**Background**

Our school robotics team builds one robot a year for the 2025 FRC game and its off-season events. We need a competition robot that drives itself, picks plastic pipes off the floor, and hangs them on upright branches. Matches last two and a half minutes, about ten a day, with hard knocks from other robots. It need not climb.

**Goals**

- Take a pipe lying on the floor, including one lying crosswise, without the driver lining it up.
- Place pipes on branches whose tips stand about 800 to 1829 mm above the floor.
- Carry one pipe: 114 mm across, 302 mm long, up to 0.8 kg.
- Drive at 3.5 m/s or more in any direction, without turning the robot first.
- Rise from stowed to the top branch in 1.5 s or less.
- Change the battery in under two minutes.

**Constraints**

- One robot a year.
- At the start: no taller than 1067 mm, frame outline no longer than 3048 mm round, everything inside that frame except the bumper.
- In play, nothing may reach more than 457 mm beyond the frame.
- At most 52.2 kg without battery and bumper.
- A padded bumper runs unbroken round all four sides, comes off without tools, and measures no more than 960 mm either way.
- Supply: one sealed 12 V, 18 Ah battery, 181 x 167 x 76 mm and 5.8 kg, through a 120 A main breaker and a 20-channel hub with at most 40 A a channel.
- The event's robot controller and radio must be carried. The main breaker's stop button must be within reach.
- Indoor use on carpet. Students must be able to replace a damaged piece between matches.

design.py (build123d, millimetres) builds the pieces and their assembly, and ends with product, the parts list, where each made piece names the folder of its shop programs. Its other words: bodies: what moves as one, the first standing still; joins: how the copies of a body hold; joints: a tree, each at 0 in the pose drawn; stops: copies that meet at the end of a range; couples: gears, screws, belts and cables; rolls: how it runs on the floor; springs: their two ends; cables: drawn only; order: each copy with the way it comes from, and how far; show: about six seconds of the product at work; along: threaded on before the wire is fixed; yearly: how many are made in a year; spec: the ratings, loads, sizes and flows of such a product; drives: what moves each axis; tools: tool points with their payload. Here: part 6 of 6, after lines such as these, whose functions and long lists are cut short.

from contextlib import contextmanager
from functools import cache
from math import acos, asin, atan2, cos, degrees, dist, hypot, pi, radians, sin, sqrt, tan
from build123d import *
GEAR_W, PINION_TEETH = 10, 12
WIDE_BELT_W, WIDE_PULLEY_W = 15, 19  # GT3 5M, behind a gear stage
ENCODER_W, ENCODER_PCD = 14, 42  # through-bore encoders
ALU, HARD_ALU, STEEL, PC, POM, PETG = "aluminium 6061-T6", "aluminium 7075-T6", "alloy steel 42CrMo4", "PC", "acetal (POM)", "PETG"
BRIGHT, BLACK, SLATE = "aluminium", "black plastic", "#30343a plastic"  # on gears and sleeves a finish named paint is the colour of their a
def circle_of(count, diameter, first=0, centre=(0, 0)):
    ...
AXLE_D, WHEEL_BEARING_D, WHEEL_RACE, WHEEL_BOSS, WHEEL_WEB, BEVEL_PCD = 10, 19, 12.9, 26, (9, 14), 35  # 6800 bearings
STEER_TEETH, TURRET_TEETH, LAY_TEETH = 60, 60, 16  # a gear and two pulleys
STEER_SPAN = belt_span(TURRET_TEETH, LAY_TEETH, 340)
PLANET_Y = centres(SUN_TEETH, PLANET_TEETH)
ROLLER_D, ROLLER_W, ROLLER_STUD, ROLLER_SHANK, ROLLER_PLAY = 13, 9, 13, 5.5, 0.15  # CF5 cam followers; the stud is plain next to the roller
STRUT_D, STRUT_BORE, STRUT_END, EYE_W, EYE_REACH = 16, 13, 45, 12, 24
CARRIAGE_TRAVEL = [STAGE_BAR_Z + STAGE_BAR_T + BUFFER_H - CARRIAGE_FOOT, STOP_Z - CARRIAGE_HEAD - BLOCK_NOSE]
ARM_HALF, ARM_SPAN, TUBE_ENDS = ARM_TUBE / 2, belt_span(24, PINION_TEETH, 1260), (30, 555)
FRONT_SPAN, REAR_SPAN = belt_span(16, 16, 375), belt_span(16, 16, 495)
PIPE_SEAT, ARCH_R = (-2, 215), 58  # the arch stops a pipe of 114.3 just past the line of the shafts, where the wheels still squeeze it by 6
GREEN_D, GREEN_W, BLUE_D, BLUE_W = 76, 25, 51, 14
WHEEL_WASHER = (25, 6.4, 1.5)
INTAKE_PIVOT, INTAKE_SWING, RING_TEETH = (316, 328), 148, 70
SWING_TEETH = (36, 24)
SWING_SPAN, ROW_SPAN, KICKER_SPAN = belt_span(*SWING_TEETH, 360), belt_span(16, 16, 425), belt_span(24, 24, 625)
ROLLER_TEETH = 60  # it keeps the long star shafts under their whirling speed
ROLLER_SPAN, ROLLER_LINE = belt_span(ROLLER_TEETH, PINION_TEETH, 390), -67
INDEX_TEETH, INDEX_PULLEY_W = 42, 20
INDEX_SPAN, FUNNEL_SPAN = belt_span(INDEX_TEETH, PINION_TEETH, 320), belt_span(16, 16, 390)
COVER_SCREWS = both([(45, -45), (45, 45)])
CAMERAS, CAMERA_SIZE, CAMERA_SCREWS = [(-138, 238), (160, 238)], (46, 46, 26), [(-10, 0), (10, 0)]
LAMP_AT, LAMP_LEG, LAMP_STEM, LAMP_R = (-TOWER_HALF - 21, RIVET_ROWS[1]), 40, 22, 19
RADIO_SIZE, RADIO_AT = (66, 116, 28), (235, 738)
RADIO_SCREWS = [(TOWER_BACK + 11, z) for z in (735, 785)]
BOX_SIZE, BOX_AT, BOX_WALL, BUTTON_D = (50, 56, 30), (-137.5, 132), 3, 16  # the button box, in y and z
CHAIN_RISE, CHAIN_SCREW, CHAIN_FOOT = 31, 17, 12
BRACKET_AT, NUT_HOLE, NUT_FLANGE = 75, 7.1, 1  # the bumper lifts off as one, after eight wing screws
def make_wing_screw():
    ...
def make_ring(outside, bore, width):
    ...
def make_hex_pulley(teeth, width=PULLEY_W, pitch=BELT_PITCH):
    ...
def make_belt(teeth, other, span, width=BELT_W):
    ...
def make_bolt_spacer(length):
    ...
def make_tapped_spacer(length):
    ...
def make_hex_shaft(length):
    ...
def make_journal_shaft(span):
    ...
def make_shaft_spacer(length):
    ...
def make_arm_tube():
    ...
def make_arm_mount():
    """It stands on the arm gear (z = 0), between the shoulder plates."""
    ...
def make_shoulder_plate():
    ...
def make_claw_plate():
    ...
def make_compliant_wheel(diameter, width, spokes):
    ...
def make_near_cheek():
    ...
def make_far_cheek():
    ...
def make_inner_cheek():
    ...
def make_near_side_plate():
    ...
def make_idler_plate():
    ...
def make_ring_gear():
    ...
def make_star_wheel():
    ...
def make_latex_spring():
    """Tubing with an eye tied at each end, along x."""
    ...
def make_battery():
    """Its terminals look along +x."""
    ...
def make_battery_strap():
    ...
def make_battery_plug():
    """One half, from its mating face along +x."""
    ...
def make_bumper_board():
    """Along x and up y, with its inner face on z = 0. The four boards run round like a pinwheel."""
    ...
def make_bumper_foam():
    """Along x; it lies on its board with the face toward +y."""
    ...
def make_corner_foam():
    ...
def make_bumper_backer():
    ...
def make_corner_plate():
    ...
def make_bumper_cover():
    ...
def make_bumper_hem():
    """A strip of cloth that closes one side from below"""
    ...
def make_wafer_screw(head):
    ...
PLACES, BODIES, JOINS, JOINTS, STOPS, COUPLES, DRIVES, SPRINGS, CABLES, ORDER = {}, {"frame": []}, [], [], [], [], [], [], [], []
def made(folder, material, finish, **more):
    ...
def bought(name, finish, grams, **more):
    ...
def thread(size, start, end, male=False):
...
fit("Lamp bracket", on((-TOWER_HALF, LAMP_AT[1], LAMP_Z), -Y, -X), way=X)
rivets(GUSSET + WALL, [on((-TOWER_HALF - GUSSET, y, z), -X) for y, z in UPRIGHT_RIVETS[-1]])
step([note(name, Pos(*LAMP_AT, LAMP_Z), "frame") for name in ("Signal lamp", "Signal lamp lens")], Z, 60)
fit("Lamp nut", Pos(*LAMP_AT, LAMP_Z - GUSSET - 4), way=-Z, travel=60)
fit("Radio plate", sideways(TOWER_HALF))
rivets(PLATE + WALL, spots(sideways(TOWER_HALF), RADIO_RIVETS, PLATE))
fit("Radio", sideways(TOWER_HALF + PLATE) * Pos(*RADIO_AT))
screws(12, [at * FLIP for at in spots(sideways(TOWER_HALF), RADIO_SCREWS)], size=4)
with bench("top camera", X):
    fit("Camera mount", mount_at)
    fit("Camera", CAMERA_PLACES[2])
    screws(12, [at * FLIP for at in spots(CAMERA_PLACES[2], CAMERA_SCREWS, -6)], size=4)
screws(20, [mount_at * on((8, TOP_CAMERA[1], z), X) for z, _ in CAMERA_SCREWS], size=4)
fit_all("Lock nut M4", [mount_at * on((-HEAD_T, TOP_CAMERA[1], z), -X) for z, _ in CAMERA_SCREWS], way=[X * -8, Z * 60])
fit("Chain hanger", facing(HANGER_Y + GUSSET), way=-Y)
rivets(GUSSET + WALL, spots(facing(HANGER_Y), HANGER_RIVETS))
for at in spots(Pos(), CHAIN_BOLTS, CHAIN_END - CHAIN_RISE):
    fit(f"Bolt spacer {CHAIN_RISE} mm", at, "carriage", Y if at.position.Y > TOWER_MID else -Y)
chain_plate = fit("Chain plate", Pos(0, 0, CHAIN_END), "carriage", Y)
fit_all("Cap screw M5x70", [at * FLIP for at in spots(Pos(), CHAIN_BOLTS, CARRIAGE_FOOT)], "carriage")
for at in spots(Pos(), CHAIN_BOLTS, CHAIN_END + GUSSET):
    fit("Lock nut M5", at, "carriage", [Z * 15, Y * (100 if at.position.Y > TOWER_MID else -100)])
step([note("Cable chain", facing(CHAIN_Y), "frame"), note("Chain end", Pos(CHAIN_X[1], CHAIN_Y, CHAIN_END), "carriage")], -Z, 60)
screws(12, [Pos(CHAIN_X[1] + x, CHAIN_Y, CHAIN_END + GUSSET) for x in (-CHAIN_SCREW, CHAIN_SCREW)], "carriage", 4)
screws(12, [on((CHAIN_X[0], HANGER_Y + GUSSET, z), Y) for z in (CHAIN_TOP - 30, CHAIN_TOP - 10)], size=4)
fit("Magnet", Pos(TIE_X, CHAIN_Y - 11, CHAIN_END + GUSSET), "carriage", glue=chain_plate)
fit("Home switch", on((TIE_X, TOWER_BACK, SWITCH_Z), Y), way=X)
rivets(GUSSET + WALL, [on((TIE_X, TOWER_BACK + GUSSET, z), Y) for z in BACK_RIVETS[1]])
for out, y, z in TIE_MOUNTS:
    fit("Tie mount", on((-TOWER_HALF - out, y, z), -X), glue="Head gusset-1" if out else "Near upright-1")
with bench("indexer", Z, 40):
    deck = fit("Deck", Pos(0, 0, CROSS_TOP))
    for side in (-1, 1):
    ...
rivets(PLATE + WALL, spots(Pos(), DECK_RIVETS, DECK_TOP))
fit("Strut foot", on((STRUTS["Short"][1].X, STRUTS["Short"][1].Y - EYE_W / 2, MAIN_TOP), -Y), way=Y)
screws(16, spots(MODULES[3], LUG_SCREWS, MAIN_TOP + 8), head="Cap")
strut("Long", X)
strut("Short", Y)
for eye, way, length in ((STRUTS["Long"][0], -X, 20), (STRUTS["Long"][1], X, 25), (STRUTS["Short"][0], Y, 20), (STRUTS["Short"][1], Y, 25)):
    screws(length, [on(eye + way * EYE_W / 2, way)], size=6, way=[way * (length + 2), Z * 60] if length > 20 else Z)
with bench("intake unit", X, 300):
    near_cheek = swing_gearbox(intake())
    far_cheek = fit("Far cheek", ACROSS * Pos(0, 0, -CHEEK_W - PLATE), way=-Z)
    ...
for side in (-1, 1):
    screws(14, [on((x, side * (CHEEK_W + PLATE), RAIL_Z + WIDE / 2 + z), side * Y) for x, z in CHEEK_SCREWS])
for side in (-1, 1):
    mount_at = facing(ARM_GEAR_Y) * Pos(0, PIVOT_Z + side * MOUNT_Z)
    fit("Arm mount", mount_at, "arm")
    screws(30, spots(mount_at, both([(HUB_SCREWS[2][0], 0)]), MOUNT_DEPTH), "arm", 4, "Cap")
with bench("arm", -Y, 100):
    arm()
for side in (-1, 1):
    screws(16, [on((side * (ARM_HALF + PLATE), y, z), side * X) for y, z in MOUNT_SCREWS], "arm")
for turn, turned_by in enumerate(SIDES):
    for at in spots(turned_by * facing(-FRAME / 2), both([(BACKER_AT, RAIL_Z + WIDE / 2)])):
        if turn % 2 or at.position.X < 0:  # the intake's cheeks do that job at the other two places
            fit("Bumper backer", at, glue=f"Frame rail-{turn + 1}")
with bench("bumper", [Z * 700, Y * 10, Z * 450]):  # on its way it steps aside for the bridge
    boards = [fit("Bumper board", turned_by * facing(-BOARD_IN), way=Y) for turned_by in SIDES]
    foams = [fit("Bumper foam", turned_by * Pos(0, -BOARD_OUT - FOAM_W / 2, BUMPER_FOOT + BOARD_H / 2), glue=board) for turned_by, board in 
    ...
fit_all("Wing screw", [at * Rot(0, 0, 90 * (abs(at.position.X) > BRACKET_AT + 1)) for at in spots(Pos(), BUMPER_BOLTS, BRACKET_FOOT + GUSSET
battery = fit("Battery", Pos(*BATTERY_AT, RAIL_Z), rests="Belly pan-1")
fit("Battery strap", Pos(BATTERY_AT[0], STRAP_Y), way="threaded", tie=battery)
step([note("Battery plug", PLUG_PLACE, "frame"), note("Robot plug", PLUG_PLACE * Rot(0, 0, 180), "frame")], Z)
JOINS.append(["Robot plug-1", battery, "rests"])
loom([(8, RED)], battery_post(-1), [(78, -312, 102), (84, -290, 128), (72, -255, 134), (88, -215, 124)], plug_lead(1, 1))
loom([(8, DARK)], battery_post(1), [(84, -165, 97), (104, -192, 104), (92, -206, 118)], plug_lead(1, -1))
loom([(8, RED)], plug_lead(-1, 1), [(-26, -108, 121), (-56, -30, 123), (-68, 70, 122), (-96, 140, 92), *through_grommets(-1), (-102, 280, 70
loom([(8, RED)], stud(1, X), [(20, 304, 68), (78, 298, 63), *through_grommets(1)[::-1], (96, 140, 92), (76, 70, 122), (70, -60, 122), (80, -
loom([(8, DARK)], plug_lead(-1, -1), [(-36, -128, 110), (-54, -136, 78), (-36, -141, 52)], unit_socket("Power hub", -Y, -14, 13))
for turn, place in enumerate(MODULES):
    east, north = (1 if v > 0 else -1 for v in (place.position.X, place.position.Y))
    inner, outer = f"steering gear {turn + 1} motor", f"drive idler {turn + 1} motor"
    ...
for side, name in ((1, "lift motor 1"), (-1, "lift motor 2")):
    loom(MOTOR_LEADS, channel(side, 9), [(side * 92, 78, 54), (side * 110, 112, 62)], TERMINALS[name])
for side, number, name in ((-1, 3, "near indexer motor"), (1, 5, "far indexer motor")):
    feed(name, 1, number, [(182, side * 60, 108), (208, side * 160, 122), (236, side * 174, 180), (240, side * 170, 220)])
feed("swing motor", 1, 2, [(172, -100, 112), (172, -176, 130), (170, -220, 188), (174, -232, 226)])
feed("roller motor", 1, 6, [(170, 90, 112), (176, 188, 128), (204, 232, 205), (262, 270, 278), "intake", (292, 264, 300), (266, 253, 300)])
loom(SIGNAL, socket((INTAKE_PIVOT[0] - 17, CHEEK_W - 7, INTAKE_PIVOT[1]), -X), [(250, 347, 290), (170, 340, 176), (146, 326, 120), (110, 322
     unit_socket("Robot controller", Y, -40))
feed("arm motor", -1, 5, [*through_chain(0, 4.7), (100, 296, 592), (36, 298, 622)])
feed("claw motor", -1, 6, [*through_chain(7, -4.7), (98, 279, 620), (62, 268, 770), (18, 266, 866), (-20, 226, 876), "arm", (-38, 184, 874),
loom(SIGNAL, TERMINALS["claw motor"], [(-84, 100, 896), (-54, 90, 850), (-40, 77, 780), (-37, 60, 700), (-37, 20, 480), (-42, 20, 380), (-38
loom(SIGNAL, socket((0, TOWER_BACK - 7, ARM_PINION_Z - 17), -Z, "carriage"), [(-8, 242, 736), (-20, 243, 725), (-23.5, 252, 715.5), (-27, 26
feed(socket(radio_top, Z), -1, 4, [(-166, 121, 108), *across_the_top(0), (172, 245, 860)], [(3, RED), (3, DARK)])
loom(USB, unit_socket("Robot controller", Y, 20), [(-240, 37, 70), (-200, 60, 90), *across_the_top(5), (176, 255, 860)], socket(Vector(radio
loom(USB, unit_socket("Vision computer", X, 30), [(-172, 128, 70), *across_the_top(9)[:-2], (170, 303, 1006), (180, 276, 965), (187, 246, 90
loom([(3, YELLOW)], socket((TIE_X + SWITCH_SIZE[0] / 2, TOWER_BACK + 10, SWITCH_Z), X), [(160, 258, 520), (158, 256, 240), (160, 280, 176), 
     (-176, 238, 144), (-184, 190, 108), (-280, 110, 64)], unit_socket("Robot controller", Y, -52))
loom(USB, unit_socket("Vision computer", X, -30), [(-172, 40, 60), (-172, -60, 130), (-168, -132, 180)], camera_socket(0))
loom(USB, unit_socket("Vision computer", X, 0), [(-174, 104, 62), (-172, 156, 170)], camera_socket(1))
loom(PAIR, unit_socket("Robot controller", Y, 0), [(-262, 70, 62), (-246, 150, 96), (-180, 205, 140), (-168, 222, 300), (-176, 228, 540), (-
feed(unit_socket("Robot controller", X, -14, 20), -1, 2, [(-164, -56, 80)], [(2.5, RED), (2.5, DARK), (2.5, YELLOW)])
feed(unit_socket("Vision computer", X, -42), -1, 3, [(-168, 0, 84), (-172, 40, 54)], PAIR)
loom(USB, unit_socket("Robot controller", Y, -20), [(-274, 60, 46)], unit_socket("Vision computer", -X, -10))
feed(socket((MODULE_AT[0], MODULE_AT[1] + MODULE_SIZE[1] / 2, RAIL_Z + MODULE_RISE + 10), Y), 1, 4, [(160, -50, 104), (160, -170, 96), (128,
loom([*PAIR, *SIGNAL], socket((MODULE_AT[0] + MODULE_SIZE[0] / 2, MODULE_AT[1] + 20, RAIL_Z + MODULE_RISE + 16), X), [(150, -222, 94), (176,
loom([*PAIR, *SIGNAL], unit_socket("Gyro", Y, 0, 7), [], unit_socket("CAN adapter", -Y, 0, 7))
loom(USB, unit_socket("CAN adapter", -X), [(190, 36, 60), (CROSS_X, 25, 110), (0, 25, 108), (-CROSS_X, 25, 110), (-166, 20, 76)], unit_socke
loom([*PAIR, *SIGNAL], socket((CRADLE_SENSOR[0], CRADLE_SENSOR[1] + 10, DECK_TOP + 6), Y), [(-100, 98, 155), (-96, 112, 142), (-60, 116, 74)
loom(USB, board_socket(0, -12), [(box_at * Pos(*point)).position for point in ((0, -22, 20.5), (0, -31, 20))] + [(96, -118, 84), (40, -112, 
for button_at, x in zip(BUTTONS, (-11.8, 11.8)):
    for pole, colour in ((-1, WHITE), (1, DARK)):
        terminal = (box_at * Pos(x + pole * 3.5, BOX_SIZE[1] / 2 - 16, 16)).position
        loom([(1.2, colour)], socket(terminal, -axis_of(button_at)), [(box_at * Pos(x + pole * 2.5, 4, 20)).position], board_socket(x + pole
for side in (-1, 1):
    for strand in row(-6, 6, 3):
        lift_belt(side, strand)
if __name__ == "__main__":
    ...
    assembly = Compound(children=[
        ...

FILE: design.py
        *[at * make_star_wheel() for at in PLACES["Star wheel"]],  # Star wheel
        *[at * make_shaft_spacer(29) for at in PLACES["Shaft spacer 29 mm"]],  # Shaft spacer 29 mm
        *[at * make_shaft_spacer(42) for at in PLACES["Shaft spacer 42 mm"]],  # Shaft spacer 42 mm
        *[at * make_shaft_spacer(96) for at in PLACES["Shaft spacer 96 mm"]],  # Shaft spacer 96 mm
        *[at * make_hex_shaft(644) for at in PLACES["Hex shaft 644 mm"]],  # Hex shaft 644 mm
        *[at * make_shaft_spacer(137) for at in PLACES["Shaft spacer 137 mm"]],  # Shaft spacer 137 mm
        *[at * make_shaft_spacer(4) for at in PLACES["Shaft spacer 4 mm"]],  # Shaft spacer 4 mm
        *[at * make_hex_pulley(ROLLER_TEETH) for at in PLACES["Roller pulley"]],  # Roller pulley
        *[at * make_shaft_spacer(48) for at in PLACES["Shaft spacer 48 mm"]],  # Shaft spacer 48 mm
        *[at * make_idler_plate() for at in PLACES["Idler plate"]],  # Idler plate
        *[at * make_hex_shaft(55) for at in PLACES["Hex shaft 55 mm"]],  # Hex shaft 55 mm
        *[at * make_shaft_spacer(26) for at in PLACES["Shaft spacer 26 mm"]],  # Shaft spacer 26 mm
        *[at * make_belt(ROLLER_TEETH, PINION_TEETH, ROLLER_SPAN) for at in PLACES["Roller motor belt"]],  # Roller motor belt
        *[at * make_belt(16, 16, ROW_SPAN) for at in PLACES["Row belt"]],  # Row belt
        *[at * make_belt(24, 24, KICKER_SPAN) for at in PLACES["Kicker belt"]],  # Kicker belt
        *[at * make_near_side_plate() for at in PLACES["Near side plate"]],  # Near side plate
        *[at * make_ring_gear() for at in PLACES["Intake gear"]],  # Intake gear
        *[at * make_tapped_spacer(19) for at in PLACES["Tapped spacer 19 mm"]],  # Tapped spacer 19 mm
        *[at * make_latex_spring() for at in PLACES["Latex spring"]],  # Latex spring
        *[at * make_shaft_spacer(25) for at in PLACES["Shaft spacer 25 mm"]],  # Shaft spacer 25 mm
        *[at * make_inner_cheek() for at in PLACES["Inner cheek"]],  # Inner cheek
        *[at * make_tapped_spacer(53) for at in PLACES["Tapped spacer 53 mm"]],  # Tapped spacer 53 mm
        *[at * make_journal_shaft(49) for at in PLACES["Journal shaft 49 mm"]],  # Journal shaft 49 mm
        *[at * make_shaft_spacer(18) for at in PLACES["Shaft spacer 18 mm"]],  # Shaft spacer 18 mm
        *[at * make_hex_pulley(SWING_TEETH[1], WIDE_PULLEY_W) for at in PLACES["Small swing pulley"]],  # Small swing pulley
        *[at * make_hex_shaft(69) for at in PLACES["Hex shaft 69 mm"]],  # Hex shaft 69 mm
        *[at * make_shaft_spacer(19) for at in PLACES["Shaft spacer 19 mm"]],  # Shaft spacer 19 mm
        *[at * make_shaft_spacer(2) for at in PLACES["Shaft spacer 2 mm"]],  # Shaft spacer 2 mm
        *[at * make_hex_pulley(SWING_TEETH[0], WIDE_PULLEY_W) for at in PLACES["Large swing pulley"]],  # Large swing pulley
        *[at * make_belt(*SWING_TEETH, SWING_SPAN, WIDE_BELT_W) for at in PLACES["Swing belt"]],  # Swing belt
        *[at * make_near_cheek() for at in PLACES["Near cheek"]],  # Near cheek
        *[at * make_far_cheek() for at in PLACES["Far cheek"]],  # Far cheek
        *[at * make_arm_mount() for at in PLACES["Arm mount"]],  # Arm mount
        *[at * make_claw_plate() for at in PLACES["Claw plate"]],  # Claw plate
        *[at * make_arm_tube() for at in PLACES["Arm tube"]],  # Arm tube
        *[at * make_shoulder_plate() for at in PLACES["Shoulder plate"]],  # Shoulder plate
        *[at * make_hex_shaft(66) for at in PLACES["Hex shaft 66 mm"]],  # Hex shaft 66 mm
        *[at * make_shaft_spacer(6) for at in PLACES["Shaft spacer 6 mm"]],  # Shaft spacer 6 mm
        *[at * make_shaft_spacer(17) for at in PLACES["Shaft spacer 17 mm"]],  # Shaft spacer 17 mm
        *[at * make_hex_shaft(118) for at in PLACES["Hex shaft 118 mm"]],  # Hex shaft 118 mm
        *[at * make_compliant_wheel(BLUE_D, BLUE_W, 8) for at in PLACES["Blue wheel"]],  # Blue wheel
        *[at * make_belt(24, PINION_TEETH, ARM_SPAN) for at in PLACES["Arm belt"]],  # Arm belt
        *[at * make_belt(16, 16, REAR_SPAN) for at in PLACES["Rear claw belt"]],  # Rear claw belt
        *[at * make_belt(16, 16, FRONT_SPAN) for at in PLACES["Front claw belt"]],  # Front claw belt
        *[at * make_bolt_spacer(50) for at in PLACES["Bolt spacer 50 mm"]],  # Bolt spacer 50 mm
        *[at * make_compliant_wheel(GREEN_D, GREEN_W, 10) for at in PLACES["Green wheel"]],  # Green wheel
        *[at * make_ring(*WHEEL_WASHER) for at in PLACES["Wheel washer"]],  # Wheel washer
        *[at * make_bumper_backer() for at in PLACES["Bumper backer"]],  # Bumper backer
        *[at * make_bumper_board() for at in PLACES["Bumper board"]],  # Bumper board
        *[at * make_bumper_foam() for at in PLACES["Bumper foam"]],  # Bumper foam
        *[at * make_corner_foam() for at in PLACES["Corner foam"]],  # Corner foam
        *[at * make_corner_plate() for at in PLACES["Corner plate"]],  # Corner plate
        *[at * make_bumper_cover() for at in PLACES["Bumper cover"]],  # Bumper cover
        *[at * make_wafer_screw(16) for at in PLACES["Corner screw"]],  # Corner screw
        *[at * make_bumper_hem() for at in PLACES["Bumper hem"]],  # Bumper hem
        *[at * make_wafer_screw(11) for at in PLACES["Cloth screw"]],  # Cloth screw
        *[at * make_wing_screw() for at in PLACES["Wing screw"]],  # Wing screw
        *[at * make_battery() for at in PLACES["Battery"]],  # Battery
        *[at * make_battery_strap() for at in PLACES["Battery strap"]],  # Battery strap
        *[at * make_battery_plug() for at in PLACES["Battery plug"]],  # Battery plug
        *[at * make_battery_plug() for at in PLACES["Robot plug"]],  # Robot plug
    ])

product = {
    "name": "FRC competition robot with swerve drive, elevator, arm and intake",
    "yearly": 1,
    "pieces": {
        "Belly pan": made("belly_pan", ALU, BRIGHT),
        "Frame rail": made("frame_rail", ALU, BRIGHT),
        "Rivet grip 4": blind_rivet(4),
        "Rivet nut M5": bought("rivet nut M5, flat head, steel", "zinc steel", 2, set=True, threads=[thread(5, (0, 0, NUT_FLANGE), (0, 0, -9))]),
        "Flush rivet nut M5": bought("rivet nut M5, small countersunk head, steel", "zinc steel", 2, set=True, threads=[thread(5, (0, 0, 0), (0, 0, -9))]),
        "Lift motor plate": made("lift_motor_plate", ALU, BRIGHT),
        "Grommet": bought("rubber grommet for a 20 mm hole in 6 mm plate", "black rubber", 2, material="rubber"),
        "Stop pad": bought("polyurethane bumper strip 6 x 6, 90A, cut 20 long", "black rubber", 1, material="TPU"),
        "Round bearing outer": bought("flanged ball bearing F6001, 12 x 28 x 8", "steel", 16),
        "Round bearing inner": bought("flanged ball bearing F6001, 12 x 28 x 8", "steel", 8),
        "X60 motor": motor_spec("X60", 515),
        "X60 rotor": rotor_spec("X60"),
        "Motor screw": inch_screw("button", "1/2", 12.7),
        "Motor spacer 5 mm": made("motor_spacer_5", ALU, BRIGHT),
        "Motor pinion": bought("hardened steel pinion, 12 teeth, module 1.25, for an 8 mm motor shaft", "blackened steel", 10),
        "Motor spacer 7 mm": made("motor_spacer_7", ALU, BRIGHT),
        "Rotor screw": inch_screw("flanged button", "3/8", 9.5),
        "Journal shaft 46 mm": made("journal_shaft_46", HARD_ALU, BRIGHT),
        "Shim": bought("shim ring DIN 988 14 x 20 x 1", "steel", 1),
        "Gear 36T": made("gear_36", HARD_ALU, "#77746a paint"),
        "Lift pulley": bought("GT3 3M pulley, 40 teeth, for a 15 mm belt, 12 hex", BRIGHT, 55),
        "Shaft spacer 11 mm": made("shaft_spacer_11", POM, BLACK),
        "Near upright": made("near_upright", ALU, BRIGHT),
        "Idler roller": made("idler_roller", HARD_ALU, BRIGHT),
        "Small bearing outer": dict(bought="BEARING 688"),
        "Small bearing inner": dict(bought="BEARING 688"),
        "Idler sleeve": made("idler_sleeve", HARD_ALU, BRIGHT),
        "Far upright": made("far_upright", ALU, BRIGHT),
        "Lift back plate": made("lift_back_plate", ALU, BRIGHT),
        "Cap screw M5x65": dict(bought="ISO4762 M5x65"),
        "Stage bar": made("stage_bar", ALU, BRIGHT),
        "Rubber buffer": bought("rubber buffer 20 x 45 on an M6 stud", "black rubber", 20, material="rubber NR", threads=[thread(6, (0, 0, 0), (0, 0, -10), male=True)]),
        "Stage tube": made("stage_tube", ALU, BRIGHT),
        "Cap screw M5x60": dict(bought="ISO4762 M5x60"),
        "Lock nut M5": dict(bought="ISO7040 M5"),
        "Button screw M5x12": dict(bought="ISO7380 M5x12"),
        "Drilled guide block": made("drilled_guide_block", ALU, BRIGHT),
        "Cam follower": bought("cam follower CF5, 13 mm roller on an M5 stud", "blackened steel", 10, threads=[thread(5, (0, 0, -ROLLER_SHANK), (0, 0, -ROLLER_STUD), male=True)]),
        "Tapped guide block": made("tapped_guide_block", ALU, BRIGHT),
        "Cap screw M5x70": dict(bought="ISO4762 M5x70"),
        "Carriage member": made("carriage_member", ALU, BRIGHT),
        "Tube plug": made("tube_plug", ALU, BRIGHT),
        "Carriage tube": made("carriage_tube", ALU, BRIGHT),
        "Carriage back plate": made("carriage_back_plate", ALU, BRIGHT),
        "Hex bearing outer": bought("flanged ball bearing F6001, 12 hex x 28 x 8", "steel", 16),
        "Hex bearing inner": bought("flanged ball bearing F6001, 12 hex x 28 x 8", "steel", 7),
        "Shaft encoder": bought(ENCODER_NAME, BLACK, 14, threads=[thread(4, (x, y, 0), (x, y, 9)) for x, y in circle_of(2, ENCODER_PCD)]),
        "Shaft encoder hub": bought(ENCODER_NAME, BLACK, 2),
        "Button screw M4x12": dict(bought="ISO7380 M4x12"),
        "Arm motor plate": made("arm_motor_plate", ALU, BRIGHT),
        "Tapped spacer 15 mm": made("tapped_spacer_15", ALU, BRIGHT),
        "Journal shaft 25 mm": made("journal_shaft_25", HARD_ALU, BRIGHT),
        "Gear 44T": made("gear_44", HARD_ALU, "#77746a paint"),
        "Shaft spacer 3 mm": made("shaft_spacer_3", POM, BLACK),
        "Gear 18T": made("gear_18", STEEL, "steel"),
        "Hex shaft 81 mm": made("hex_shaft_81", HARD_ALU, BRIGHT),
        "Shaft spacer 23 mm": made("shaft_spacer_23", POM, BLACK),
        "Pivot housing": made("pivot_housing", ALU, BRIGHT),
        "Pivot bearing outer": bought("thin-section four-point ball bearing 110 x 126 x 8", "steel", 80),
        "Pivot bearing inner": bought("thin-section four-point ball bearing 110 x 126 x 8", "steel", 70),
        "Dowel pin": dict(bought="ISO2338 2.5x10"),
        "Belt spool": made("belt_spool", ALU, BRIGHT),
        "Belt clamp": made("belt_clamp", ALU, BRIGHT),
        "Button screw M3x8": dict(bought="ISO7380 M3x8"),
        "Carriage front plate": made("carriage_front_plate", ALU, BRIGHT),
        "Shaft screw, nylon patch": bought("connector screw M6x10, flat head 17, with nylon patch", "steel", 5, threads=[thread(6, (0, 0, 0), (0, 0, -10), male=True)]),
        "Lock bar": made("lock_bar", HARD_ALU, BRIGHT),
        "Pivot hub": made("pivot_hub", ALU, BRIGHT),
        "Circlip": bought("external circlip, light series, 110 x 2", "steel", 22, flexible=True),
        "Shaft spacer 7 mm": made("shaft_spacer_7", POM, BLACK),
        "Pinion 14T": made("pinion_14", STEEL, "steel"),

        "Arm gear": made("arm_gear", HARD_ALU, BRIGHT),
        "Bolt spacer 46 mm": made("bolt_spacer_46", ALU, BRIGHT),
        "Tapped carriage stop": made("tapped_carriage_stop", ALU, BRIGHT),
        "Lift pad": bought("polyurethane bumper strip 12 x 12, 90A, cut 16 long", "black rubber", 3, material="TPU"),
        "Drilled carriage stop": made("drilled_carriage_stop", ALU, BRIGHT),
        "Truss plate": made("truss_plate", ALU, BRIGHT),
        "Button screw M5x16": dict(bought="ISO7380 M5x16"),
        "Drilled head block": made("drilled_head_block", ALU, BRIGHT),
        "Tapped head block": made("tapped_head_block", ALU, BRIGHT),
        "Head gusset": made("head_gusset", ALU, BRIGHT),
        "Button screw M5x14": bought("button screw M5x14 with nylon patch", "blackened steel", 3, threads=[thread(5, (0, 0, 0), (0, 0, -14), male=True)]),
        "Rivet grip 8": blind_rivet(8),
        "Bridge": made("bridge", ALU, BRIGHT),
        "Cap screw M5x16": dict(bought="ISO4762 M5x16"),
        "Long strut lug": made("long_lug", ALU, BRIGHT),
        "Steel rivet": bought("structural blind rivet 5x14, steel", "zinc steel", 2, set=True),
        "Short strut lug": made("short_lug", ALU, BRIGHT),
        "Sill": made("sill", ALU, BRIGHT),
        "Sill stub": made("sill_stub", ALU, BRIGHT),
        "Cross rail": made("cross_rail", ALU, BRIGHT),
        "Post gusset": made("post_gusset", ALU, BRIGHT),
        "Foot gusset": made("foot_gusset", ALU, BRIGHT),
        "Rivet grip 5": blind_rivet(5),
        "Button screw M5x35": dict(bought="ISO7380 M5x35"),
        "Strut foot": made("strut_foot", ALU, BRIGHT),
        "Cap screw M5x40": dict(bought="ISO4762 M5x40"),
        "Tee gusset": made("tee_gusset", ALU, BRIGHT),
        "Module main plate": made("module_main_plate", ALU, BRIGHT),
        "Turret bearing outer": bought("thin-section four-point ball bearing 90 x 106 x 8", "steel", 65),
        "Turret bearing inner": bought("thin-section four-point ball bearing 90 x 106 x 8", "steel", 55),
        "Keeper washer": bought("large washer ISO 7093, 4.3 x 12 x 1", "steel", 1),
        "Button screw M4x10": dict(bought="ISO7380 M4x10"),
        "Turret pulley": made("turret", ALU, BRIGHT),
        "Bevel pinion": bought("hardened bevel pinion shaft, 15 teeth, module 1.25", "blackened steel", 30),
        "Planet gear": bought("hardened steel pinion, 17 teeth, module 1.25, 8 mm bore with flat", "blackened steel", 22),
        "Wheel hub": made("wheel_hub", ALU, BRIGHT),
        "Wheel tread": bought("nitrile wheel tread 100 x 38", "black rubber", 65, material="rubber NBR"),
        "Bevel wheel": bought("hardened bevel gear, 45 teeth, module 1.25", "blackened steel", 95, threads=[thread(4, (x, y, WHEEL_WEB[1] - PLANET_Y), (x, y, -9)) for x, y in circle_of(3, BEVEL_PCD)]),
        "Cap screw M4x10": dict(bought="ISO4762 M4x10"),
        "Wheel bearing outer": dict(bought="BEARING 6800"),
        "Wheel bearing inner": dict(bought="BEARING 6800"),
        "Wheel axle": made("wheel_axle", HARD_ALU, BRIGHT),
        "Axle collar": made("axle_collar", ALU, BRIGHT),
        "Wheel fork": made("wheel_fork", ALU, BRIGHT),
        "Cap screw M4x30": dict(bought="ISO4762 M4x30"),
        "Centre post": made("centre_post", "stainless steel 303", "steel"),
        "Magnet": dict(bought="MAGNET 6x3"),
        "Bolt spacer 31 mm": made("bolt_spacer_31", ALU, BRIGHT),
        "Module motor plate": made("module_motor_plate", ALU, BRIGHT),
        "Steering gear": made("steering_gear", HARD_ALU, "#4a4a44 paint"),
        "Motor spacer 3 mm": made("motor_spacer_3", ALU, BRIGHT),
        "Motor spacer 9 mm": made("motor_spacer_9", ALU, BRIGHT),
        "Drive idler gear": made("drive_idler", HARD_ALU, "#4a4a44 paint"),
        "Motor spacer 12 mm": made("motor_spacer_12", ALU, BRIGHT),
        "Steering pulley": bought("GT3 5M pulley, 16 teeth, for a 15 mm belt, 10 mm bore with flat", BRIGHT, 18),
        "Centre gear": made("centre_gear", HARD_ALU, "#4a4a44 paint"),
        "Steering belt": timing_belt(TURRET_TEETH, LAY_TEETH, STEER_SPAN, WIDE_BELT_W),
        "Spigot post": made("spigot_post", ALU, BRIGHT),
        "Bolt spacer 22 mm": made("bolt_spacer_22", ALU, BRIGHT),
        "Module top plate": made("module_top_plate", ALU, BRIGHT),
        "Cap screw M5x75": dict(bought="ISO4762 M5x75"),
        "Long motor screw": inch_screw("button", "1 5/8", 41.3),
        "Absolute encoder": bought("CANcoder magnetic absolute encoder, 12 V", "#e6e4d8 plastic", 12),
        "Power hub": floor_spec("Power hub", HUB_NAME, "#2a2a2e plastic", 560),
        "Power hub levers": bought(HUB_NAME, "#e0642a plastic", 25),
        "Button screw M4x8": dict(bought="ISO7380 M4x8"),
        "Robot controller": floor_spec("Robot controller", "roboRIO 2 robot controller, 12 V 5 W", "#3a3b3e plastic", 330, [thread(4, (x, y, 32), (x, y, 23)) for x, y in COVER_SCREWS]),
        "Vision computer": floor_spec("Vision computer", "single-board vision computer with heat sink, fan and 12 V regulator, 10 W", "#8c93a0 paint", 150),
        "Main breaker": floor_spec("Main breaker", "thermal main breaker and stop switch, 120 A, 48 V", BLACK, 150),
        "Gyro": floor_spec("Gyro", "Pigeon 2 inertial sensor, 12 V, CAN", BLACK, 30),
        "CAN adapter": floor_spec("CAN adapter", "CANivore USB to CAN FD adapter with terminator", BLACK, 40),
        "Controller cover": made("controller_cover", PC, "#242426 plastic"),
        "Tapped spacer 39 mm": made("tapped_spacer_39", ALU, BRIGHT),
        "Power module": bought("mini power module with six fused outputs, 12 V 40 A", "#dcdcd4 plastic", 60),
        "Button screw M5x30": dict(bought="ISO7380 M5x30"),
        "Angle bracket": made("angle_bracket", ALU, BRIGHT),
        "Button box": made("button_box", PETG, BLACK),
        "Green button": bought("push button 16 mm, 24 V 1 A, green", "#2f6b4f plastic", 6, threads=[thread(BUTTON_D, (0, 0, 0), (0, 0, -10), male=True)]),
        "Button nut": bought("panel nut M16x1", "steel", 4, threads=[thread(BUTTON_D, (0, 0, 0), (0, 0, 4))]),
        "White button": bought("push button 16 mm, 24 V 1 A, white", "#f0f0f0 plastic", 6, threads=[thread(BUTTON_D, (0, 0, 0), (0, 0, -10), male=True)]),
        "Button board": made("button_board", "FR4", BLACK),
        "Tapping screw": dict(bought="TAPPING 2.9x9.5"),
        "Camera bracket": made("camera_bracket", ALU, BRIGHT),
        "Camera": bought("global-shutter USB camera in its case, 5 V 1 W", BLACK, 45, threads=[thread(4, (x, y, 0), (x, y, 9)) for x, y in CAMERA_SCREWS]),
        "Rivet grip 7": blind_rivet(7),
        "Lamp bracket": made("lamp_bracket", ALU, BRIGHT),
        "Signal lamp": bought(LAMP_NAME, BLACK, 45, threads=[thread(LAMP_STEM, (0, 0, 0), (0, 0, -14), male=True)]),
        "Signal lamp lens": bought(LAMP_NAME, "#f08a1e plastic", 25),
        "Lamp nut": bought("panel nut M22x1.5", BLACK, 1, threads=[thread(LAMP_STEM, (0, 0, 0), (0, 0, 4))]),
        "Radio plate": made("radio_plate", ALU, BRIGHT),
        "Radio": bought("VH-109 robot radio, 12 V 8 W", "#3c4046 paint", 230, threads=[thread(4, (y - RADIO_AT[0], z - RADIO_AT[1], 0), (y - RADIO_AT[0], z - RADIO_AT[1], 9)) for y, z in RADIO_SCREWS]),
        "Camera mount": made("camera_mount", PETG, BLACK),
        "Button screw M4x20": dict(bought="ISO7380 M4x20"),
        "Lock nut M4": dict(bought="ISO10511 M4"),
        "Chain hanger": made("chain_hanger", ALU, BRIGHT),
        "Chain plate": made("chain_plate", ALU, BRIGHT),
        "Cable chain": bought(CHAIN_NAME, BLACK, 180, material="PA6", flexible=True, threads=CHAIN_THREADS),
        "Chain end": bought(CHAIN_NAME, BLACK, 10, material="PA6", threads=[thread(4, (x, 0, 0), (x, 0, -CHAIN_FOOT)) for x in (-CHAIN_SCREW, CHAIN_SCREW)]),
        "Home switch": bought("magnetic Hall-effect limit switch, 5 V", BLACK, 8),
        "Tie mount": bought("self-adhesive cable tie mount 19 x 19", "#e8862a plastic", 1),
        "Deck": made("deck", PC, "clear"),
        "Cradle rail": made("cradle_rail", PC, "clear"),
        "Tapped spacer 41 mm": made("tapped_spacer_41", ALU, BRIGHT),
        "Pipe guide": made("pipe_guide", PC, "clear"),
        "Rivet grip 18": blind_rivet(18),
        "Backstop": made("backstop", PC, "clear"),
        "Pipe sensor": bought("CANrange time-of-flight proximity sensor, 12 V", BLACK, 9, threads=[thread(3, (x, y, 0), (x, y, 8)) for x, y in circle_of(2, 18)]),
        "Button screw M3x12": dict(bought="ISO7380 M3x12"),
        "Hex shaft 184 mm": made("hex_shaft_184", HARD_ALU, BRIGHT),
        "Shaft spacer 14 mm": made("shaft_spacer_14", POM, BLACK),
        "Indexer roller": bought("foam-cored urethane roller 50 x 116, 12 hex", "black rubber", 120, material="TPU"),
        "Pulley 16T": bought("HTD 5M pulley, 16 teeth, 12 hex", BRIGHT, 13),
        "Hex shaft 163 mm": made("hex_shaft_163", HARD_ALU, BRIGHT),
        "Funnel belt": timing_belt(16, 16, FUNNEL_SPAN),
        "Tapped spacer 147 mm": made("tapped_spacer_147", ALU, BRIGHT),
        "Bank plate": made("bank_plate", ALU, BRIGHT),
        "X44 motor": motor_spec("X44", 315),
        "X44 rotor": rotor_spec("X44"),
        "Motor spacer 8 mm": made("motor_spacer_8", ALU, BRIGHT),
        "Motor pulley": bought("HTD 5M pulley, 12 teeth, for an 8 mm motor shaft", BRIGHT, 8),
        "Grey indexer pulley": made("indexer_pulley", PETG, "#5a5a58 plastic"),
        "Indexer belt": timing_belt(INDEX_TEETH, PINION_TEETH, INDEX_SPAN),
        "White indexer pulley": made("indexer_pulley", PETG, "#e8e8e0 plastic"),
        "Indexer roof": made("indexer_roof", PC, "clear"),
        "Rivet grip 9": blind_rivet(9),
        "Long strut": bought("carbon fibre tube 16 x 13, cut to length", "#1c1c1e plastic", 58),
        "Strut end": made("strut_end", ALU, BRIGHT),
        "Rod end": bought("rod end M6, male", "steel", 15, threads=[thread(6, (0, 0, 12), (0, 0, 12 + EYE_REACH), male=True)]),
        "Rod end ball": bought("rod end M6, male", "steel", 5),
        "Short strut": bought("carbon fibre tube 16 x 13, short cut length", "#1c1c1e plastic", 41),
        "Button screw M6x20": dict(bought="ISO7380 M6x20"),
        "Button screw M6x25": dict(bought="ISO7380 M6x25"),
        "Far side plate": made("far_side_plate", PC, SLATE),
        "Pivot flange": made("pivot_flange", HARD_ALU, BRIGHT),
        "Hex shaft 726 mm": made("hex_shaft_726", HARD_ALU, BRIGHT),
        "Pivot tube": made("pivot_tube", ALU, "black paint"),
        "Hex shaft 24 mm": made("hex_shaft_24", HARD_ALU, BRIGHT),
        "Tapped spacer 10 mm": made("tapped_spacer_10", ALU, BRIGHT),
        "Kicker arm": made("kicker_arm", PC, SLATE),
        "Hex shaft 626 mm": made("hex_shaft_626", HARD_ALU, BRIGHT),
        "Kicker tube": made("kicker_tube", ALU, BRIGHT),
        "Kicker hub": made("kicker_hub", ALU, BRIGHT),
        "Grip wrap": bought("self-adhesive rubber grip tape, wound", "black rubber", 105, material="rubber"),
        "Pulley 24T": bought("HTD 5M pulley, 24 teeth, 12 hex", BRIGHT, 32),
        "Kicker bar": made("kicker_bar", ALU, BRIGHT),
        "Shaft spacer 9 mm": made("shaft_spacer_9", POM, BLACK),
        "Hex shaft 662 mm": made("hex_shaft_662", HARD_ALU, BRIGHT),
        "Shaft spacer 132 mm": made("shaft_spacer_132", POM, BLACK),
        "Star wheel": bought("compliant star wheel 127 x 12, 60A, 12 hex", "black rubber", 52, material="TPU"),
        "Shaft spacer 29 mm": made("shaft_spacer_29", POM, BLACK),
        "Shaft spacer 42 mm": made("shaft_spacer_42", POM, BLACK),
        "Shaft spacer 96 mm": made("shaft_spacer_96", POM, BLACK),
        "Hex shaft 644 mm": made("hex_shaft_644", HARD_ALU, BRIGHT),
        "Shaft spacer 137 mm": made("shaft_spacer_137", POM, BLACK),
        "Shaft spacer 4 mm": made("shaft_spacer_4", POM, BLACK),
        "Roller pulley": bought("HTD 5M pulley, 60 teeth, 12 hex, glass-filled nylon", BLACK, 95),
        "Shaft spacer 48 mm": made("shaft_spacer_48", POM, BLACK),
        "Idler plate": made("idler_plate", PC, SLATE),
        "Hex shaft 55 mm": made("hex_shaft_55", HARD_ALU, BRIGHT),
        "Shaft spacer 26 mm": made("shaft_spacer_26", POM, BLACK),
        "Roller motor belt": timing_belt(ROLLER_TEETH, PINION_TEETH, ROLLER_SPAN),
        "Row belt": timing_belt(16, 16, ROW_SPAN),
        "Kicker belt": timing_belt(24, 24, KICKER_SPAN),
        "Near side plate": made("near_side_plate", PC, SLATE),
        "Intake gear": made("intake_gear", HARD_ALU, BRIGHT),
        "Tapped spacer 19 mm": made("tapped_spacer_19", ALU, BRIGHT),
        "Latex spring": bought("latex tubing 8 x 4 with tied eyes, 65 free, as an extension spring", "#c9b27a plastic", 6, material="rubber NR"),
        "Shaft spacer 25 mm": made("shaft_spacer_25", POM, BLACK),
        "Inner cheek": made("inner_cheek", ALU, "#30343a paint"),
        "Tapped spacer 53 mm": made("tapped_spacer_53", ALU, BRIGHT),
        "Journal shaft 49 mm": made("journal_shaft_49", HARD_ALU, BRIGHT),
        "Shaft spacer 18 mm": made("shaft_spacer_18", POM, BLACK),
        "Small swing pulley": bought("GT3 5M pulley, 24 teeth, for a 15 mm belt, 12 hex", BRIGHT, 45),
        "Hex shaft 69 mm": made("hex_shaft_69", HARD_ALU, BRIGHT),
        "Shaft spacer 19 mm": made("shaft_spacer_19", POM, BLACK),
        "Shaft spacer 2 mm": made("shaft_spacer_2", POM, BLACK),
        "Large swing pulley": bought("GT3 5M pulley, 36 teeth, for a 15 mm belt, 12 hex", BRIGHT, 95),
        "Swing belt": timing_belt(*SWING_TEETH, SWING_SPAN, WIDE_BELT_W),
        "Near cheek": made("near_cheek", ALU, "#30343a paint"),
        "Far cheek": made("far_cheek", ALU, "#30343a paint"),
        "Arm mount": made("arm_mount", ALU, BRIGHT),
        "Claw plate": made("claw_plate", PC, "clear"),
        "Arm tube": bought("woven carbon fibre tube 50 x 50 x 1.5, cut to length and cross-drilled", "#2a2b2e plastic", 235),
        "Shoulder plate": made("shoulder_plate", PC, "clear"),
        "Hex shaft 66 mm": made("hex_shaft_66", HARD_ALU, BRIGHT),
        "Shaft spacer 6 mm": made("shaft_spacer_6", POM, BLACK),
        "Shaft spacer 17 mm": made("shaft_spacer_17", POM, BLACK),
        "Hex shaft 118 mm": made("hex_shaft_118", HARD_ALU, BRIGHT),
        "Blue wheel": bought("compliant wheel 51 x 14, 50A, 12 hex", "#3566c8 plastic", 20, material="TPU"),
        "Arm belt": timing_belt(24, PINION_TEETH, ARM_SPAN),
        "Rear claw belt": timing_belt(16, 16, REAR_SPAN),
        "Front claw belt": timing_belt(16, 16, FRONT_SPAN),
        "Bolt spacer 50 mm": made("bolt_spacer_50", ALU, "black paint"),
        "Green wheel": bought("compliant wheel 76 x 25, 35A, 12 hex", "#7cc443 plastic", 65, material="TPU"),
        "Wheel washer": bought("fender washer 6.4 x 25 x 1.5", "steel", 5),
        "Bumper backer": made("bumper_backer", "plywood", "birch"),
        "Bumper board": made("bumper_board", "plywood", "birch"),
        "Bumper foam": made("bumper_foam", "foam", "#1a1a1a plastic"),
        "Corner foam": made("corner_foam", "foam", "#1a1a1a plastic"),
        "Corner plate": made("corner_plate", ALU, BRIGHT),
        "Bumper cover": made("bumper_cover", "fabric", "#1b1b1f plastic"),
        "Corner screw": wafer_screw(16),
        "Bumper hem": made("bumper_hem", "fabric", "#1b1b1f plastic"),
        "Cloth screw": wafer_screw(11),
        "Wing screw": bought("wing screw DIN 316 M5x16", "zinc steel", 7, threads=[thread(5, (0, 0, 0), (0, 0, -16), male=True)]),
        "Battery": bought("sealed lead-acid battery 12 V 18 Ah", "#b4b4ae plastic", 5800),
        "Battery strap": bought("hook-and-loop cinch strap 25 x 600", "#222222 plastic", 20, material="fabric"),
        "Battery plug": bought("SB50 two-pole connector pair, 120 A", "#c8322a plastic", 35),
        "Robot plug": bought("SB50 two-pole connector pair, 120 A", "#c8322a plastic", 35),
    },
    "bodies": BODIES,
    "joins": JOINS,
    "joints": JOINTS,
    "stops": STOPS,
    "couples": COUPLES,
    "drives": DRIVES,
    "springs": SPRINGS,
    "tools": [{"on": "Claw plate-1", "at": [0, *PIPE_SEAT], "payload_kg": 0.8}],
    "rolls": {"along": [1, 0, 0], "wheels": [[f"wheel {n}", f"Wheel tread-{n}"] for n in range(1, len(MODULES) + 1)]},
    # Supply: one 12 V 18 Ah battery, through the SB50 plug and the 120 A main breaker to the power hub, in 6 AWG (13 mm2).
    # Motors: 13 X60 and 3 X44, each with its own driver and rotor encoder, on a 40 A channel of the hub, in 10 AWG with a CAN lead beside it.
    #   Eight drive and steer the modules, two lift, one turns the arm and one the claw (both through the cable chain), one swings the intake,
    #   one turns its rollers, two run the indexer. They hold by torque and brake electrically; there are no friction brakes.
    # 12 V 10 A channels: robot controller, vision computer, radio, and the power module, which feeds the gyro and the CAN adapter.
    # CAN runs as one chain through the motors, the six encoders, the gyro and the two pipe sensors; it is drawn as one lead beside each pair
    # The encoders and the claw's sensor take 12 V, through an in-line 3 A fuse, and CAN at the nearest motor or the controller; one lead stands for the four wires
    # The lift finds its zero at the home switch, which the magnet on the chain plate trips in the starting pose. 5 V and one input at the controller.
    #   The arm's encoder reads its pinion shaft, so the arm starts hanging, and is zeroed there by the white button. 5 V from the controller: button board.
    # USB from the vision computer: three cameras. Ethernet from the controller: radio, vision computer. The controller's 12 V lamp output: signal lamp.
    # Stop: the main breaker's red button cuts all drives; so does the stop command by radio, or the loss of the link.
    "cables": CABLES,
    "order": ORDER,
    "spec": {"volts": 12, "grams": 60000},  # 45 kg of robot, 6 of battery and 9 of bumper
    "show": [{"move": {"intake": INTAKE_SWING, **{f"steer {n}": 360 for n in range(1, len(MODULES) + 1)}}, "seconds": 1},
             {"move": {"carriage": 80, "rollers": -720, "near indexer": 720, "far indexer": -720, "roll": 300}, "seconds": 1},
             {"move": {"carriage": 0, "claw": -720}, "seconds": 0.5},
             {"move": {"carriage": CARRIAGE_TRAVEL[1]}, "seconds": 0.5},
             {"move": {"stage": 700, "arm": 130}, "seconds": 1.2},
             {"move": {"claw": 0}, "seconds": 0.5},
             {"move": {"stage": 0, "arm": 0}, "seconds": 1},
             {"move": {"carriage": 0, "intake": 0}, "seconds": 0.8}],
}
